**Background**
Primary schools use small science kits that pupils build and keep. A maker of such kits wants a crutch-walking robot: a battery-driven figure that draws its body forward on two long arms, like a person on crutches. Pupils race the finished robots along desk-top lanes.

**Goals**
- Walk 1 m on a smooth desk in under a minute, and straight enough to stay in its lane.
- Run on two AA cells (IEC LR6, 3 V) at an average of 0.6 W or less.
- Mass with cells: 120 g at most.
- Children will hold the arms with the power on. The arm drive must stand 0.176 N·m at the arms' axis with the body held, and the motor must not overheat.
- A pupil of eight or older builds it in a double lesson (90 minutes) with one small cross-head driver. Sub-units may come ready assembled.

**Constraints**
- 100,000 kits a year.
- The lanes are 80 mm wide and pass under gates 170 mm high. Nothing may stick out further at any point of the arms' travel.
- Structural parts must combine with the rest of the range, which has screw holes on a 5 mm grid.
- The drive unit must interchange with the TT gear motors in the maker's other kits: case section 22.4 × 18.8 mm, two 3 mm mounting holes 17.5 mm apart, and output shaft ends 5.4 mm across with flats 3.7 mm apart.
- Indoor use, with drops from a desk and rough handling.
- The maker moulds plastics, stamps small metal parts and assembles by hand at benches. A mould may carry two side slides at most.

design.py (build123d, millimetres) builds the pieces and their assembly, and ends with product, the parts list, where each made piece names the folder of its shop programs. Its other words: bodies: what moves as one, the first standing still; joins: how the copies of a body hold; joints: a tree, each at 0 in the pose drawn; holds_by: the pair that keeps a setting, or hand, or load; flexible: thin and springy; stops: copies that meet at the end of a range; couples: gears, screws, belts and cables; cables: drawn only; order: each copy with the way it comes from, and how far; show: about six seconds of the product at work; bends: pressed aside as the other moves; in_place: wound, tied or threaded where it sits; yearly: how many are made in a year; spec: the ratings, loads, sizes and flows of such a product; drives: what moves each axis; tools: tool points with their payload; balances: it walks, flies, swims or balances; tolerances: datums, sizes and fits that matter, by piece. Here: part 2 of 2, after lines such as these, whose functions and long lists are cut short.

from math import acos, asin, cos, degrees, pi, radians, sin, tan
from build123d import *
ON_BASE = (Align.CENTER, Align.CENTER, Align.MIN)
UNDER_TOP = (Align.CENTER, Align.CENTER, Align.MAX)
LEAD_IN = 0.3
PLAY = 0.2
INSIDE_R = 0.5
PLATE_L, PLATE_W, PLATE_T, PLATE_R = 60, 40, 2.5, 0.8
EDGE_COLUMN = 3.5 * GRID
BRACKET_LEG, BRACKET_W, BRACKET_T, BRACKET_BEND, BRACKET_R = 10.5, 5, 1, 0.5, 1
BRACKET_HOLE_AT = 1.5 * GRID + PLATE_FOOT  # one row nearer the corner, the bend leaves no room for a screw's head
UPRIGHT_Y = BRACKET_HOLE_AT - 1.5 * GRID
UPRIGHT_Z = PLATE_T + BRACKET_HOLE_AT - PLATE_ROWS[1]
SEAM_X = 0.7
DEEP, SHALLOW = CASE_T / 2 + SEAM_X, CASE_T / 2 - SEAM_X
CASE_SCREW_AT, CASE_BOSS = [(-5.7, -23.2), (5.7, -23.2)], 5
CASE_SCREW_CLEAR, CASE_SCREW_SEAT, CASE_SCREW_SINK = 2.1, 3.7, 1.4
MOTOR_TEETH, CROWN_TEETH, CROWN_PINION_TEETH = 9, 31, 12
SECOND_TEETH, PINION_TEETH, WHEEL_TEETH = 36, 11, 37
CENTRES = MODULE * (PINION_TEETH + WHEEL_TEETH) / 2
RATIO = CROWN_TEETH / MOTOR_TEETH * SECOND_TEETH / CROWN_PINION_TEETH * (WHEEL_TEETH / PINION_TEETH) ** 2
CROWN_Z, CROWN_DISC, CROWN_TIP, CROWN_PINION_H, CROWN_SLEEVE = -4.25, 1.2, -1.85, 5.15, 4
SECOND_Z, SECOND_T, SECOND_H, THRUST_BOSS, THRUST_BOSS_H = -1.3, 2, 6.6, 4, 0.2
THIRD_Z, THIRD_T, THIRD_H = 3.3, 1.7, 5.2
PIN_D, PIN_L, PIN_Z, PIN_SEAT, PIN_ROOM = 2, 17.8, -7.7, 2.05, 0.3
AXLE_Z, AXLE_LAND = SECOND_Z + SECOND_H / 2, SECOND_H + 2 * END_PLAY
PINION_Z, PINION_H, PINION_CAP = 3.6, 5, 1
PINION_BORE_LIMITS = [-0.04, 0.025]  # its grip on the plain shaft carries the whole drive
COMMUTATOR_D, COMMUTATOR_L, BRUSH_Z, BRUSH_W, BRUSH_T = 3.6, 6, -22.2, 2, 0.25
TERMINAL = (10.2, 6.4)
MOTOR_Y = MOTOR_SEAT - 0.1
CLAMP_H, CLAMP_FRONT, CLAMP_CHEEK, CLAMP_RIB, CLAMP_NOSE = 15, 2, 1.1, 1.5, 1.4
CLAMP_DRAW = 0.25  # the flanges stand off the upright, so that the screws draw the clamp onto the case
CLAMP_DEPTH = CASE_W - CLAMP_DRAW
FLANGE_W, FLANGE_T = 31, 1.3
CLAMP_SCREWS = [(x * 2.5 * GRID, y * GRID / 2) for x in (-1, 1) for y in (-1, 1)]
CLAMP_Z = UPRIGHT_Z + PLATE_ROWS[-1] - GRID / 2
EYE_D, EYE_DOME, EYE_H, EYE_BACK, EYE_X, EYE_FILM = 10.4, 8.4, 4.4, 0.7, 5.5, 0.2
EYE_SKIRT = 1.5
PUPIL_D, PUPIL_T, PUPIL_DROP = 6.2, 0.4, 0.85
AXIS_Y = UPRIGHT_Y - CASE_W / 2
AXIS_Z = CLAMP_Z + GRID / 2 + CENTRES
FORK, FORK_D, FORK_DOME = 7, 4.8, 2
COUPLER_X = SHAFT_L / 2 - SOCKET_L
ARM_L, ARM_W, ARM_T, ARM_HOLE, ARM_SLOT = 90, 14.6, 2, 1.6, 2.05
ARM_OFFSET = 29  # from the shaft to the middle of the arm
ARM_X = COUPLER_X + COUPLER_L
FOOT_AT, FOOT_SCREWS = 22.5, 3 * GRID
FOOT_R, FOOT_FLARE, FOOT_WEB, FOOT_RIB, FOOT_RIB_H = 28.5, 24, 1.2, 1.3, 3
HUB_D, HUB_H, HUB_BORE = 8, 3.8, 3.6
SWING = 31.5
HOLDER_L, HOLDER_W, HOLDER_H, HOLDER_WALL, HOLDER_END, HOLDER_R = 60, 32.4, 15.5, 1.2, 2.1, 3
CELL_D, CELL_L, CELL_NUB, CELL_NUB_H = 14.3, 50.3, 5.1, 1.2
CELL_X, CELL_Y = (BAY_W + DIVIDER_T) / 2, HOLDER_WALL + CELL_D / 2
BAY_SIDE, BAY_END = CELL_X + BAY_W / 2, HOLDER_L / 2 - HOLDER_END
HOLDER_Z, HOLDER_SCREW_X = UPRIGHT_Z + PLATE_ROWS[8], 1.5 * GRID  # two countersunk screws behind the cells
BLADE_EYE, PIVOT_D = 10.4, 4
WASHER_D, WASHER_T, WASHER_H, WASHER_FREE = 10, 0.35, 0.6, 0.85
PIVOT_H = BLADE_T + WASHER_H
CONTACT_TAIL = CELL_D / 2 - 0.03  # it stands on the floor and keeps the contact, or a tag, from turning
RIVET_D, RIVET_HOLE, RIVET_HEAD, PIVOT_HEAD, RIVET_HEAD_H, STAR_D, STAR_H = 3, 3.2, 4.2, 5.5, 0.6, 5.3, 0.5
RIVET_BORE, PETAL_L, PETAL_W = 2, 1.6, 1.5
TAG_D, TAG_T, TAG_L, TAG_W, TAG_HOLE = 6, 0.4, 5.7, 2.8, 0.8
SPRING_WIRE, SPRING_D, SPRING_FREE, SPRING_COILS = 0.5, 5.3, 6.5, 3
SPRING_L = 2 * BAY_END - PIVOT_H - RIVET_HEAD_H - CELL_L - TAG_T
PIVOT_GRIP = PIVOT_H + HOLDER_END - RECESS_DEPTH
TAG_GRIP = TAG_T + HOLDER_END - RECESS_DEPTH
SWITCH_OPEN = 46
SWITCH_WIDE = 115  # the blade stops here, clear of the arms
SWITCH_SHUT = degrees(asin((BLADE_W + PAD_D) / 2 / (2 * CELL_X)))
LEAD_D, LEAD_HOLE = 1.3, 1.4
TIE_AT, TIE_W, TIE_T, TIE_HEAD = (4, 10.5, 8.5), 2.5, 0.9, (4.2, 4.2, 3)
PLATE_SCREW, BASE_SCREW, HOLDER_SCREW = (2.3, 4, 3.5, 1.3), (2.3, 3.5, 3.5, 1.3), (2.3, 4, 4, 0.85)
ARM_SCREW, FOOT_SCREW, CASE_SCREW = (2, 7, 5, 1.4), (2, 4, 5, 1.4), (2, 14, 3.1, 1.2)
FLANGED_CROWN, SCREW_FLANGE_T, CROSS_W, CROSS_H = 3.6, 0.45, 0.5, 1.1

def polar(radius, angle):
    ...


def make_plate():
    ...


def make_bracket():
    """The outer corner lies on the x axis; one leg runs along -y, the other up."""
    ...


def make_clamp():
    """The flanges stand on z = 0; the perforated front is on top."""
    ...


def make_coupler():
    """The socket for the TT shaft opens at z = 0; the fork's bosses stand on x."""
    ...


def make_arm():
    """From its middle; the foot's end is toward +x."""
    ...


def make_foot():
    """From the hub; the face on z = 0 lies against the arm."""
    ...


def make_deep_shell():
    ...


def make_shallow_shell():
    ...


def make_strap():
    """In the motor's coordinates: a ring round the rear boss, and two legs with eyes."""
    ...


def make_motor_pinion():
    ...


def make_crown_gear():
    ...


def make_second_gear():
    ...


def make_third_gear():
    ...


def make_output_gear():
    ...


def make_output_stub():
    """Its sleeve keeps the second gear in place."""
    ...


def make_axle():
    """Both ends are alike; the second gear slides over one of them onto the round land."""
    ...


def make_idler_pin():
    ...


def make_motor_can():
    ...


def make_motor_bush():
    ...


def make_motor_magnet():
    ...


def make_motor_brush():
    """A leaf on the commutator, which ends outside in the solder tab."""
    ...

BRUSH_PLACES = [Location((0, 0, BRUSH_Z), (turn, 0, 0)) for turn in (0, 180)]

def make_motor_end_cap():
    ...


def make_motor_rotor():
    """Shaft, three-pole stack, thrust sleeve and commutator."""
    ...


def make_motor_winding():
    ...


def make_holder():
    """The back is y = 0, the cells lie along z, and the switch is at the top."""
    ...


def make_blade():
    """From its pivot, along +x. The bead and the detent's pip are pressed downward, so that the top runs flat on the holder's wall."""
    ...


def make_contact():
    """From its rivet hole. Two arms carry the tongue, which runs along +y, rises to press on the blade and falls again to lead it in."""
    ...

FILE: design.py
def make_spring():
    """At its fitted length. The first turn is an eye that lies flat under the rivet's head; the last lies flat on the cell."""
    eye, coil, wire = (RIVET_D + SPRING_WIRE) / 2 + 0.05, (SPRING_D - SPRING_WIRE) / 2, SPRING_WIRE / 2
    course = []
    for angle in range(0, 360 * (SPRING_COILS + 2) + 1, 30):
        out, up = (min(max(share, 0), 1) for share in ((angle - 210) / 150, (angle - 510) / 360 / SPRING_COILS))
        course.append((*polar(eye + (coil - eye) * out, angle), wire + (SPRING_L - SPRING_WIRE) * up))
    with BuildPart() as spring:
        with BuildLine() as path:
            Spline(course)
        with BuildSketch(Plane(path.line @ 0, z_dir=path.line % 0)):
            Circle(wire)
        sweep()
    return spring.part


def make_wave_washer():
    """At its fitted height: the crown bears on the rivet's head, and two edges on the blade."""
    half, bow = WASHER_D / 2, WASHER_H - WASHER_T
    radius = (half**2 + bow**2) / (2 * bow)
    with BuildPart() as washer:
        with BuildSketch():
            Circle(half)
            Circle((PIVOT_D + PLAY) / 2, mode=Mode.SUBTRACT)
        extrude(amount=2 * WASHER_H, both=True)
        with Locations((0, 0, radius + WASHER_T)):
            Cylinder(radius + WASHER_T, 2 * WASHER_D, rotation=(90, 0, 0), mode=Mode.INTERSECT)
            Cylinder(radius, 2 * WASHER_D, rotation=(90, 0, 0), mode=Mode.SUBTRACT)
    return washer.part


def rivet(head, grip):
    """The contact head lies under z = 0; the hollow end is split into a star of six."""
    with BuildPart() as piece:
        Cylinder(head / 2, RIVET_HEAD_H, align=UNDER_TOP)
        chamfer(piece.edges().group_by(Axis.Z)[0], 0.15)
        Cylinder(RIVET_D / 2, grip + STAR_H, align=ON_BASE)
        with Locations((0, 0, grip)), PolarLocations((STAR_D - PETAL_L) / 2, 6):
            Box(PETAL_L, PETAL_W, STAR_H, align=ON_BASE)
        with Locations((0, 0, grip + STAR_H)):
            CounterSinkHole(RIVET_BORE / 2, RIVET_BORE / 2 + LEAD_IN, TAG_GRIP, 90)
    return piece.part


def make_rivet():
    return rivet(RIVET_HEAD, TAG_GRIP)


def make_switch_rivet():
    return rivet(RIVET_HEAD, PIVOT_GRIP + SPRING_WIRE)


def make_pivot_rivet():
    """Its shoulder is the blade's journal, and sets the height to which the washer is squeezed."""
    with BuildPart() as pivot:
        add(rivet(PIVOT_HEAD, PIVOT_GRIP))
        Cylinder(PIVOT_D / 2, PIVOT_H, align=ON_BASE)
    return pivot.part


def make_solder_tag():
    """It lies flat on the inside of the end wall, with the lead's eyelet over the hole in that wall."""
    with BuildPart() as tag:
        with BuildSketch():
            Circle(TAG_D / 2)
            Rectangle(TAG_W, CONTACT_TAIL, align=(Align.CENTER, Align.MAX))
            Circle(RIVET_HOLE / 2, mode=Mode.SUBTRACT)
            with Locations((0, -TAG_L)):
                Circle(TAG_HOLE / 2, mode=Mode.SUBTRACT)
        extrude(amount=TAG_T)
    return tag.part


def make_cell():
    with BuildPart() as cell:
        Cylinder(CELL_D / 2, CELL_L - CELL_NUB_H, align=ON_BASE)
        chamfer(cell.edges().filter_by(GeomType.CIRCLE), 0.4)
        Cylinder(CELL_NUB / 2, CELL_L, align=ON_BASE)
    return cell.part


def make_cable_tie():
    """Drawn tight round both leads, with its tail trimmed."""
    high, wide = 2 * (LEAD_D + PLAY), LEAD_D + 2 * PLAY
    with BuildPart() as tie:
        with BuildSketch(Plane.YZ):
            SlotOverall(high + 2 * TIE_T, wide + 2 * TIE_T, rotation=90)
            SlotOverall(high, wide, rotation=90, mode=Mode.SUBTRACT)
        extrude(amount=TIE_W / 2, both=True)
        with Locations((0, 0, (high + TIE_T) / 2)):
            Box(*TIE_HEAD, align=ON_BASE)
        fillet(tie.edges().group_by(Axis.Z)[-1], INSIDE_R)
    return tie.part


# ---------------------------------------------------------------- eyes and screws


def make_eye_back():
    with BuildPart() as back:
        Cylinder(EYE_D / 2, EYE_BACK, align=ON_BASE)
    return back.part


def make_eye_dome():
    """A blister of film: a brim, a straight skirt and a rounded crown."""
    with BuildPart() as dome:
        with BuildSketch(Plane.XZ):
            Rectangle(EYE_D, 2 * EYE_FILM)
            for inset, mode in ((0, Mode.ADD), (EYE_FILM, Mode.SUBTRACT)):
                Rectangle(EYE_DOME - 2 * inset, 2 * EYE_SKIRT, mode=mode)
                with Locations((0, EYE_SKIRT)):
                    Ellipse(EYE_DOME / 2 - inset, EYE_H - EYE_BACK - EYE_SKIRT - inset, mode=mode)
            Rectangle(EYE_D, EYE_D, align=Align.MIN, mode=Mode.INTERSECT)
        revolve()
    return dome.part


def make_eye_pupil():
    with BuildPart() as pupil:
        Cylinder(PUPIL_D / 2, PUPIL_T, align=ON_BASE)
    return pupil.part


def screw(thread, length, head, height, kind="pan"):
    """A thread-forming screw with a cross recess; a countersunk one is measured from the top of its head."""
    crown = FLANGED_CROWN if kind == "flanged" else head
    top = 0 if kind == "countersunk" else height
    with BuildPart() as piece:
        if kind == "countersunk":
            Cone(thread / 2, head / 2, height, align=UNDER_TOP)
        else:
            Cylinder(crown / 2, height, align=ON_BASE)
            fillet(piece.edges().group_by(Axis.Z)[-1], 0.65 * height)
        if kind == "flanged":
            Cylinder(head / 2, SCREW_FLANGE_T, align=ON_BASE)
        Cylinder(thread / 2, length, align=UNDER_TOP)
        chamfer(piece.edges().group_by(Axis.Z)[0], 0.4)
        with BuildSketch(Plane.XZ) as wing:
            Polygon((-CROSS_W / 2, top - CROSS_H), (CROSS_W / 2, top - CROSS_H), (0.32 * crown, top), (-0.32 * crown, top), align=None)
        with BuildPart(mode=Mode.PRIVATE) as blade:
            extrude(wing.sketch, CROSS_W / 2, both=True)
        with PolarLocations(0, 2, 0, 180):
            add(blade.part, mode=Mode.SUBTRACT)
    return piece.part


def make_plate_screw():
    return screw(*PLATE_SCREW)


def make_base_screw():
    return screw(*BASE_SCREW)


def make_holder_screw():
    return screw(*HOLDER_SCREW, "countersunk")


def make_arm_screw():
    return screw(*ARM_SCREW, "flanged")


def make_foot_screw():
    return screw(*FOOT_SCREW, "flanged")


def make_case_screw():
    return screw(*CASE_SCREW)


# ---------------------------------------------------------------- places


def meshing(angle, teeth, mate_teeth, toward):
    """The angle at which a gear meshes with one that stands at this angle and sees it in the direction toward."""
    return (toward + 180 + (180 - teeth * (angle - toward)) / mate_teeth) % (360 / mate_teeth)


OVER = Rot(180, 0, 0)
FRONT = Plane.XZ.location
ARM_ANGLE = SWING - 90
THIRD_ANGLE = meshing(ARM_ANGLE, WHEEL_TEETH, PINION_TEETH, -90)
SECOND_ANGLE = meshing(THIRD_ANGLE, WHEEL_TEETH, PINION_TEETH, 90)
CROWN_ANGLE = meshing(SECOND_ANGLE, SECOND_TEETH, CROWN_PINION_TEETH, -90)
ROTOR_ANGLE = (180 - (CROWN_ANGLE + 90) * CROWN_TEETH) / MOTOR_TEETH % (360 / MOTOR_TEETH)

at_axis = Plane((0, AXIS_Y, AXIS_Z), x_dir=(0, -1, 0), z_dir=(-1, 0, 0)).location
at_seam = at_axis * Pos(0, 0, -SEAM_X)
at_idler = at_seam * Pos(0, -CENTRES, 0)
at_motor = Pos(SEAM_X, AXIS_Y, AXIS_Z + MOTOR_Y)
at_rotor = at_motor * Rot(0, 0, ROTOR_ANGLE)
at_right = at_axis * Rot(0, 0, ARM_ANGLE)
at_left = at_right * OVER
at_sides = (at_right, at_left)
at_feet = [side * Pos(ARM_OFFSET + FOOT_AT, 0, ARM_X) * OVER for side in at_sides]
at_brackets = [Pos(side * EDGE_COLUMN, UPRIGHT_Y, PLATE_T) for side in (-1, 1)]
at_clamp = Pos(0, UPRIGHT_Y - CLAMP_DRAW, CLAMP_Z) * FRONT
at_eyes = [at_clamp * Pos(side * EYE_X, 0, CLAMP_DEPTH + CLAMP_FRONT) for side in (-1, 1)]
at_holder = Pos(0, UPRIGHT_Y + PLATE_T, HOLDER_Z)
at_pivot, at_contact = (at_holder * Pos(side * CELL_X, CELL_Y, BAY_END - PIVOT_H) for side in (-1, 1))
at_minus, at_plus = (at_holder * Pos(side * CELL_X, CELL_Y, TAG_T - BAY_END) * Rot(0, 180, 0) for side in (-1, 1))

if __name__ == "__main__":
    plate, bracket, coupler, arm, foot = make_plate(), make_bracket(), make_coupler(), make_arm(), make_foot()
    magnet, brush, winding = make_motor_magnet(), make_motor_brush(), make_motor_winding()
    contact_rivet, tag, spring, cell = make_rivet(), make_solder_tag(), make_spring(), make_cell()
    eye_back, eye_dome, eye_pupil = make_eye_back(), make_eye_dome(), make_eye_pupil()
    plate_screw, base_screw, holder_screw = make_plate_screw(), make_base_screw(), make_holder_screw()
    arm_screw, foot_screw, case_screw = make_arm_screw(), make_foot_screw(), make_case_screw()
    assembly = Compound(children=[
        Location() * plate,  # Plate-1
        Pos(0, UPRIGHT_Y + PLATE_T, UPRIGHT_Z) * FRONT * plate,  # Plate-2
        *[place * bracket for place in at_brackets],  # Bracket
        *[place * Pos(0, -BRACKET_HOLE_AT, BRACKET_T) * base_screw for place in at_brackets],  # Base screw
        *[place * Pos(0, -BRACKET_T, BRACKET_HOLE_AT) * FRONT * base_screw for place in at_brackets],  # Base screw
        at_clamp * make_clamp(),  # Motor clamp-1
        *[at_clamp * Pos(x, y, FLANGE_T) * plate_screw for x, y in CLAMP_SCREWS],  # Plate screw
        *[place * eye_back for place in at_eyes],  # Eye back
        *[place * Pos(0, 0, EYE_BACK) * eye_dome for place in at_eyes],  # Eye dome
        *[place * Pos(0, -PUPIL_DROP, EYE_BACK) * eye_pupil for place in at_eyes],  # Eye pupil
        at_seam * make_deep_shell(),  # Deep shell-1
        at_seam * Rot(0, 180, 0) * make_shallow_shell(),  # Shallow shell-1
        *[at_seam * Pos(x, y, DEEP - CASE_SCREW_SINK) * case_screw for x, y in CASE_SCREW_AT],  # Case screw
        at_idler * Pos(0, 0, PIN_Z) * make_idler_pin(),  # Idler pin-1
        at_idler * Pos(0, 0, CROWN_Z) * Rot(0, 0, CROWN_ANGLE) * make_crown_gear(),  # Crown gear-1
        at_seam * Pos(0, 0, SECOND_Z) * Rot(0, 0, SECOND_ANGLE) * make_second_gear(),  # Second gear-1
        at_idler * Pos(0, 0, THIRD_Z) * Rot(0, 0, THIRD_ANGLE) * make_third_gear(),  # Third gear-1
        at_right * make_output_gear(),  # Output gear-1
        at_seam * Pos(0, 0, AXLE_Z) * Rot(0, 0, ARM_ANGLE) * make_axle(),  # Output axle-1
        at_left * make_output_stub(),  # Output stub-1
        at_motor * make_motor_can(),  # Motor can-1
        at_motor * make_motor_bush(),  # Motor bush-1
        at_motor * make_motor_end_cap(),  # Motor end cap-1
        *[at_motor * Rot(0, 0, turn) * magnet for turn in (0, 180)],  # Motor magnet
        *[at_motor * place * brush for place in BRUSH_PLACES],  # Motor brush
        at_rotor * make_motor_rotor(),  # Motor rotor-1
        *[at_rotor * Rot(0, 0, turn) * winding for turn in (0, 120, 240)],  # Motor winding
        at_rotor * Pos(0, 0, PINION_Z) * make_motor_pinion(),  # Motor pinion-1
        at_motor * make_strap(),  # Motor strap-1
        *[side * Pos(0, 0, COUPLER_X) * coupler for side in at_sides],  # Coupler
        *[side * Pos(ARM_OFFSET, 0, ARM_X) * arm for side in at_sides],  # Arm
        *[place * foot for place in at_feet],  # Foot
        *[side * Pos(x, 0, ARM_X + ARM_T) * arm_screw for side in at_sides for x in (-FORK / 2, FORK / 2)],  # Arm screw
        *[place * Pos(0, 0, HUB_H) * arm_screw for place in at_feet],  # Arm screw
        *[place * Pos(FOOT_SCREWS, 0, FOOT_WEB) * foot_screw for place in at_feet],  # Foot screw
        at_holder * make_holder(),  # Cell holder-1
        *[at_holder * Pos(side * HOLDER_SCREW_X, HOLDER_WALL, 0) * Rot(-90, 0, 0) * holder_screw for side in (-1, 1)],  # Holder screw
        at_pivot * make_pivot_rivet(),  # Pivot rivet-1
        at_contact * Pos(0, 0, -SPRING_WIRE) * make_switch_rivet(),  # Switch rivet-1
        *[place * contact_rivet for place in (at_minus * Pos(0, 0, -SPRING_WIRE), at_plus)],  # Contact rivet
        at_pivot * make_wave_washer(),  # Wave washer-1
        at_pivot * Pos(0, 0, WASHER_H) * Rot(0, 0, SWITCH_OPEN) * make_blade(),  # Switch blade-1
        at_contact * make_contact(),  # Switch contact-1
        *[place * tag for place in (at_minus, at_plus)],  # Solder tag
        *[place * OVER * spring for place in (at_minus, at_contact)],  # Cell spring
        *[place * Pos(0, 0, -RIVET_HEAD_H - CELL_L) * cell for place in (at_pivot, at_plus)],  # Cell
        Pos(TIE_AT) * make_cable_tie(),  # Cable tie-1
    ])

BLUE, ORANGE, LIME, WHITE = "#17a2f2 plastic", "#ff6c14 plastic", "#e2fa3c plastic", "#f4f2e8 plastic"
MOTOR = "130 brushed DC toy motor 3 V 0.8 A stalled, 5500 rpm, with PTC fuse in its end cap (hold 0.3 A, trip 0.6 A)"
EYE = "wobbly eye 10 mm, self-adhesive"
UP, DOWN, AHEAD, BEHIND, LEFT, RIGHT = [0, 0, 1], [0, 0, -1], [0, -1, 0], [0, 1, 0], [1, 0, 0], [-1, 0, 0]
VOLTS, MOTOR_RPM, FREE_AMPS, HOLD_AMPS, GEAR_EFFICIENCY = 3, 5500, 0.15, 0.3, 0.65
MOTOR_OHMS, SUPPLY_OHMS = 3.75, 0.55  # the motor's are those at its tabs, with the fuse cold
TORQUE_PER_AMP = (VOLTS - FREE_AMPS * MOTOR_OHMS) / (MOTOR_RPM * pi / 30) * RATIO * GEAR_EFFICIENCY
RATED, STALL = (round(TORQUE_PER_AMP * (amps - FREE_AMPS), 3) for amps in (HOLD_AMPS, VOLTS / (MOTOR_OHMS + SUPPLY_OHMS)))


def point(place, x=0, y=0, z=0):
    return [round(v, 3) for v in (place * Pos(x, y, z)).position]


def copies(name, *numbers):
    return [f"{name}-{number}" for number in numbers]


def moulded(folder, material, finish):
    return {"folder": folder, "material": material, "finish": finish}


def bought_screw(head, size, grams, end="pointed"):
    thread, length = size[:2]
    start = -size[3] if head == "countersunk" else 0
    return {"bought": f"thread-forming screw for plastics {thread} x {length}, {head} head, cross recess PH0, {end}", "material": "steel", "finish": "nickel", "grams": grams,
            "threads": [{"male": True, "d": thread, "pitch": -0.6, "from": [0, 0, start], "to": [0, 0, -length]}]}


def bought_rivet(kind, grams):
    return {"bought": f"semi-tubular {kind}, star set", "material": "brass", "finish": "nickel", "grams": grams, "set": True}


def lead(finish, *points):
    """A 26 AWG lead through points on the body, each with its heading."""
    return {"d": LEAD_D, "finish": finish, "through": [["body", list(place), list(heading)] for place, heading in points]}


def arm_steps(n, outward):
    inward = [-v for v in outward]
    return [
        {"put": [f"Arm-{n}"]},
        {"put": [f"Coupler-{n}"], "from": inward, "travel": 10},
        {"put": copies("Arm screw", 2 * n - 1, 2 * n), "from": outward, "travel": 12},
        {"put": [f"Foot-{n}"], "from": inward, "travel": 10},
        {"put": [f"Arm screw-{4 + n}", f"Foot screw-{n}"], "from": inward, "travel": 12},
    ]


ROTOR = ["Motor rotor-1", *copies("Motor winding", 1, 2, 3)]
STATOR = ["Motor can-1", "Motor bush-1", "Motor end cap-1", *copies("Motor magnet", 1, 2), *copies("Motor brush", 1, 2)]
SWITCH_BACK, SWITCH_TRAVEL = SWITCH_OPEN - SWITCH_WIDE, round(SWITCH_OPEN - SWITCH_SHUT, 1)

product = {
    "name": "Crutch-walking robot kit",
    "yearly": 100000,
    "pieces": {
        "Plate": moulded("plate", "ABS", BLUE),
        "Motor clamp": moulded("motor_clamp", "ABS", BLUE),
        "Coupler": moulded("coupler", "ABS", BLUE),
        "Arm": moulded("arm", "ABS", ORANGE),
        "Foot": moulded("foot", "TPE", "#f8ece8 plastic"),  # translucent, 95 Shore A: the soles must grip better than the base slides
        "Deep shell": moulded("deep_shell", "ABS", LIME),
        "Shallow shell": moulded("shallow_shell", "ABS", LIME),
        "Motor pinion": moulded("motor_pinion", "acetal (POM)", WHITE),
        "Crown gear": moulded("crown_gear", "acetal (POM)", WHITE),
        "Second gear": moulded("second_gear", "acetal (POM)", WHITE),
        "Third gear": moulded("third_gear", "acetal (POM)", WHITE),
        "Output gear": moulded("output_gear", "acetal (POM)", WHITE),
        "Output stub": moulded("output_stub", "acetal (POM)", WHITE),
        "Motor strap": {**moulded("motor_strap", "PVC", "clear"), "flexible": True},  # plasticised PVC
        "Cell holder": moulded("cell_holder", "PP", "black plastic"),
        "Bracket": {"folder": "bracket", "material": "steel DC01", "finish": "nickel"},  # temper-rolled, DC01 +C390
        "Output axle": {"folder": "output_axle", "material": "cold-heading steel C10C", "finish": "nickel"},
        "Switch blade": {"folder": "switch_blade", "material": "steel DC01", "finish": "nickel"},  # temper-rolled, DC01 +C390
        "Switch contact": {"folder": "switch_contact", "material": "phosphor bronze", "finish": "nickel", "flexible": True},
        "Motor can": {"bought": MOTOR, "material": "steel", "finish": "zinc steel", "grams": 6},
        "Motor bush": {"bought": MOTOR, "material": "sintered bronze", "finish": "bronze", "grams": 0.2},
        "Motor end cap": {"bought": MOTOR, "material": "PA6", "finish": "#f5a414 plastic", "grams": 1},
        "Motor magnet": {"bought": MOTOR, "material": "ferrite", "finish": "dark grey paint", "grams": 1.8},
        "Motor brush": {"bought": MOTOR, "material": "phosphor bronze", "finish": "copper", "grams": 0.05},
        "Motor rotor": {"bought": MOTOR, "material": "steel", "finish": "steel", "grams": 4.5},
        "Motor winding": {"bought": MOTOR, "material": "copper", "finish": "copper", "grams": 0.6},
        "Idler pin": {"bought": f"needle roller DIN 5402, {PIN_D} x {PIN_L}, length h13", "material": "steel", "finish": "steel", "grams": 0.44},
        "Wave washer": {"bought": f"wave spring washer, one wave, {PIVOT_D + PLAY} x {WASHER_D} x {WASHER_T}, hardened, free height {WASHER_FREE}, 51 N at {WASHER_H}", "material": "spring steel", "finish": "nickel", "grams": 0.18},
        "Cell": {"bought": "CELL AA", "finish": "#e58aa8 plastic", "grams": 23},
        "Cell spring": {"bought": f"AA battery contact spring with riveting eye, wire {SPRING_WIRE}, free length {SPRING_FREE}, 5.8 N at {SPRING_L:.1f}", "material": "spring steel", "finish": "nickel", "grams": 0.12},
        "Contact rivet": bought_rivet("contact rivet 3 x 3.5", 0.2),
        "Switch rivet": bought_rivet("contact rivet 3 x 4.5", 0.25),
        "Pivot rivet": bought_rivet("shoulder rivet 3 x 4, shoulder 4 x 1.1", 0.3),
        "Solder tag": {"bought": "solder tag M3, tinned brass", "material": "brass", "finish": "tin", "grams": 0.1},
        "Cable tie": {"bought": "cable tie 2.5 x 60, trimmed", "material": "PA6", "finish": "#dcdcdc plastic", "grams": 0.1},
        "Eye back": {"bought": EYE, "material": "PVC", "finish": "white plastic", "grams": 0.06},
        "Eye dome": {"bought": EYE, "material": "PET", "finish": "clear", "grams": 0.03},
        "Eye pupil": {"bought": EYE, "material": "PVC", "finish": "black plastic", "grams": 0.02},  # it lies loose under its dome
        "Plate screw": bought_screw("pan", PLATE_SCREW, 0.2, "blunt"),
        "Base screw": bought_screw("pan", BASE_SCREW, 0.19, "blunt"),
        "Holder screw": bought_screw("countersunk", HOLDER_SCREW, 0.14, "blunt"),
        "Arm screw": bought_screw("flanged", ARM_SCREW, 0.28),
        "Foot screw": bought_screw("flanged", FOOT_SCREW, 0.2),
        "Case screw": bought_screw("pan", CASE_SCREW, 0.35),
    },
    "bodies": {
        "body": ["Plate-1"],
        "arms": ["Output gear-1", "Output axle-1", "Output stub-1", *(c for name in ("Coupler", "Arm", "Foot", "Foot screw") for c in copies(name, 1, 2)), *copies("Arm screw", *range(1, 7))],
        "third gear": ["Third gear-1"],
        "second gear": ["Second gear-1"],
        "crown gear": ["Crown gear-1"],
        "rotor": [*ROTOR, "Motor pinion-1"],
        "blade": ["Switch blade-1"],
    },
    "joins": [
        ["Motor pinion-1", "Motor rotor-1", "press"],
        # The squares carry the torque, with 21 MPa on their seats at stall, and the shells shut both hubs in by their collars.
        ["Output axle-1", "Output gear-1", "press"],
        ["Output axle-1", "Output stub-1", "press"],
        ["Coupler-1", "Output gear-1", "press"],
        ["Coupler-2", "Output stub-1", "press"],
        ["Motor clamp-1", "Deep shell-1", "clamp"],
        ["Motor clamp-1", "Shallow shell-1", "clamp"],
        ["Motor strap-1", "Deep shell-1", "snap"],
        ["Motor strap-1", "Shallow shell-1", "snap"],
        ["Eye back-1", "Motor clamp-1", "glue"],
        ["Eye back-2", "Motor clamp-1", "glue"],
        # Each rivet clinches what lies under its head: a spring's eye, a tag, the contact.
        *[[copy, "Cell holder-1", "stake"] for copy in ("Pivot rivet-1", "Switch rivet-1", *copies("Contact rivet", 1, 2))],
        ["Contact rivet-1", "Solder tag-1", "stake"],
        ["Contact rivet-2", "Solder tag-2", "stake"],
        ["Contact rivet-1", "Cell spring-1", "stake"],
        ["Switch rivet-1", "Cell spring-2", "stake"],
        ["Cell-1", "Cell holder-1", "snap"],
        ["Cell-2", "Cell holder-1", "snap"],
    ],
    "tolerances": {"Motor pinion": {"features": [{"at": [0, 0, PINION_H / 2], "size": PINION_BORE_LIMITS}]}},
    "joints": [
        # The soles reach 7.5 further than the axis is high. In each turn they rock the body 14 degrees back onto the base's rear edge
        {"name": "arms", "type": "hinge", "on": "body", "moves": "arms", "at": point(at_axis), "axis": LEFT},
        {"name": "third gear", "type": "hinge", "on": "body", "moves": "third gear", "at": point(at_idler, z=THIRD_Z), "axis": LEFT},
        {"name": "second gear", "type": "hinge", "on": "body", "moves": "second gear", "at": point(at_seam), "axis": LEFT},
        {"name": "crown gear", "type": "hinge", "on": "body", "moves": "crown gear", "at": point(at_idler, z=CROWN_Z), "axis": LEFT},
        {"name": "rotor", "type": "hinge", "on": "body", "moves": "rotor", "at": point(at_motor), "axis": UP},
        {"name": "switch", "type": "hinge", "on": "body", "moves": "blade", "at": point(at_pivot, z=WASHER_H), "axis": DOWN, "range": [SWITCH_BACK, SWITCH_TRAVEL], "holds_by": ["Wave washer-1", "Switch blade-1"]},
    ],
    "stops": [
        {"joint": "switch", "at": SWITCH_BACK, "between": ["Switch blade-1", "Cell holder-1"]},
        {"joint": "switch", "at": SWITCH_TRAVEL, "between": ["Switch blade-1", "Cell holder-1"]},
    ],
    "bends": [["Switch contact-1", "Switch blade-1"]],
    "couples": [
        {"follows": "third gear", "drive": "arms", "ratio": -WHEEL_TEETH / PINION_TEETH, "between": ["Third gear-1", "Output gear-1"]},
        {"follows": "second gear", "drive": "third gear", "ratio": -WHEEL_TEETH / PINION_TEETH, "between": ["Second gear-1", "Third gear-1"]},
        {"follows": "crown gear", "drive": "second gear", "ratio": -SECOND_TEETH / CROWN_PINION_TEETH, "between": ["Crown gear-1", "Second gear-1"]},
        {"follows": "rotor", "drive": "crown gear", "ratio": CROWN_TEETH / MOTOR_TEETH, "between": ["Motor pinion-1", "Crown gear-1"]},
    ],
    "drives": [{"joint": "arms", "by": ["Motor can-1", "Motor rotor-1"], "rated": RATED, "peak": STALL, "speed": round(6 * MOTOR_RPM / RATIO), "brake": False}],
    "tools": [{"on": f"Foot-{n}", "at": point(place, FOOT_R), "payload_kg": 0} for n, place in enumerate(at_feet, 1)],
    "balances": True,

    # One rail: 3 V from two alkaline AA cells in series, 0.15 A running free, 0.25 A in a stride and 0.7 A stalled; the 26 AWG leads bear 2 A.
    # The only load is the motor, with no driver, brake, encoder or sensor. With fresh cells a held arm trips the fuse in its end cap; with tired ones it may not
    # The knife switch is the cells' series link and the stop:
    # left cell plus - contact rivet 2 - tag 2 - red lead - front brush - rotor - rear brush - black lead - tag 1 - spring 1 - right cell -
    # pivot rivet - wave washer - blade - contact - spring 2 - left cell minus. The leads are soldered to the tags before these are riveted in, and to the motor once the gear motor is built.
    "cables": [
        lead("red plastic",
             (point(at_plus, 0, -TAG_L, TAG_T), DOWN), (point(at_plus, 0, -TAG_L, TAG_T + HOLDER_END), DOWN), ((7.8, 10, 11.3), BEHIND), ((3, 19.5, 13), (-1, 0.8, 0.3)),
             ((-6, 25.5, 15), (-0.9, 0.8, -0.1)), ((-10.5, 29.3, 10), (-0.4, 0, -1)),
             ((-11.5, 24, 5.3), AHEAD), ((-3, TIE_AT[1], 7.5), (1, 0, 0.1)), (point(Pos(TIE_AT), z=-LEAD_D / 2 - 0.05), LEFT), ((16, 9.5, 10), (1, -0.3, 0.3)),
             ((22, 1.5, 14.5), (0, -1, 0.4)), ((17.5, -9, 20.5), (-0.5, -1, 0.45)), (point(at_motor, TERMINAL[0] + 0.3, -TERMINAL[1], BRUSH_Z), (-0.7, -1, 0.4))),
        lead("black plastic",
             (point(at_minus, 0, -TAG_L, TAG_T), DOWN), (point(at_minus, 0, -TAG_L, TAG_T + HOLDER_END), DOWN), ((-7.8, 10, 11.3), BEHIND),
             ((-5, 22.5, 11.7), (0.3, 1, 0)), ((-3.5, 30, 11.5), (-0.1, 1, 0)), ((-8, 34.5, 11), (-1, 0, -0.05)),
             ((-13, 29.5, 11.5), (-0.2, -1, 0.2)), ((-12, 18, 9.5), (0.2, -1, -0.1)), ((-2, TIE_AT[1], 9.2), LEFT), (point(Pos(TIE_AT), z=LEAD_D / 2 + 0.05), LEFT),
             ((16, 7.3, 11), (1, -0.3, 0.1)), ((21.5, 1.5, 12.5), (0, -1, 0.3)), ((17.5, -3.5, 18), (-0.7, -0.2, 1)), (point(at_motor, TERMINAL[0] + 0.3, TERMINAL[1], BRUSH_Z), (-0.8, 0, 1))),
    ],
    "order": [
        {"group": "motor", "steps": [
            {"put": STATOR + ROTOR},
            {"put": ["Motor pinion-1"], "from": UP, "travel": 8},
        ]},
        {"group": "gear motor", "steps": [
            {"put": ["Shallow shell-1"]},
            {"put": ["Idler pin-1"], "from": RIGHT, "travel": 20},
            {"put": ["Output stub-1"], "from": RIGHT, "travel": 30},
            {"put": ["Output axle-1"], "from": RIGHT, "travel": 20},
            {"put": ["Crown gear-1"], "from": RIGHT, "travel": 25},
            {"put": ["Second gear-1"], "from": RIGHT, "travel": 25},
            {"put": ["Third gear-1"], "from": RIGHT, "travel": 20},
            {"put": ["Output gear-1"], "from": RIGHT, "travel": 15},  # with its flats in line with the stub's; the teeth and journals are then greased
            {"put": ["Deep shell-1"], "from": RIGHT, "travel": 30},
            {"put": copies("Case screw", 1, 2), "from": RIGHT, "travel": 20},
            {"put": ["@motor"], "from": DOWN, "travel": 25},
            {"put": ["Motor strap-1"], "from": DOWN, "travel": 25},
        ]},
        {"group": "holder", "steps": [
            {"put": ["Cell holder-1"]},
            {"put": ["Switch blade-1", "Switch contact-1"], "from": BEHIND, "travel": 15},
            {"put": ["Wave washer-1", "Cell spring-2"], "from": DOWN, "travel": 8},
            {"put": ["Pivot rivet-1", "Switch rivet-1"], "from": DOWN, "travel": 8},
            {"put": copies("Solder tag", 1, 2), "from": UP, "travel": 8},  # with their leads threaded through the wall
            {"put": ["Cell spring-1"], "from": UP, "travel": 8},
            {"put": copies("Contact rivet", 1, 2), "from": UP, "travel": 8},
        ]},
        {"group": "right arm", "steps": arm_steps(1, RIGHT)},
        {"group": "left arm", "steps": arm_steps(2, LEFT)},
        {"put": ["Plate-1"]},
        {"put": copies("Bracket", 1, 2), "from": UP, "travel": 15},
        {"put": copies("Base screw", 1, 2), "from": UP, "travel": 15},
        {"put": ["Plate-2"], "from": UP, "travel": 15},
        {"put": copies("Base screw", 3, 4), "from": AHEAD, "travel": 15},
        {"put": ["@holder"], "from": BEHIND, "travel": 30},
        {"put": copies("Holder screw", 1, 2), "from": BEHIND, "travel": 20},
        {"put": ["@gear motor"], "from": AHEAD, "travel": 35},
        {"put": ["Motor clamp-1"], "from": AHEAD, "travel": 30},
        {"put": copies("Plate screw", 1, 2, 3, 4), "from": AHEAD, "travel": 30},  # straight past the cheeks, on the kit's 3 mm driver
        {"put": ["Eye back-1", "Eye dome-1", "Eye pupil-1"], "from": AHEAD, "travel": 10},
        {"put": ["Eye back-2", "Eye dome-2", "Eye pupil-2"], "from": AHEAD, "travel": 10},
        {"put": ["@right arm"], "from": RIGHT, "travel": 20},
        {"put": ["@left arm"], "from": LEFT, "travel": 20},  # pointing the same way as the right one
        {"put": ["Cable tie-1"], "in_place": "tied"},  # the maker ties and trims it at the bench, when the leads are soldered to the motor
        {"put": copies("Cell", 1, 2), "from": BEHIND, "travel": 20},
    ],
    "show": [
        {"move": {"switch": SWITCH_TRAVEL}, "seconds": 0.7},
        {"move": {"arms": 1080}, "seconds": 4.6, "steady": True},
        {"move": {"switch": 0}, "seconds": 0.7},
    ],
    "spec": {
        "grams": 107,
        "volts": VOLTS,
        "watts": 0.6,
        "loads": [{"joint": "arms", "newton_metres": STALL}],
    },
}
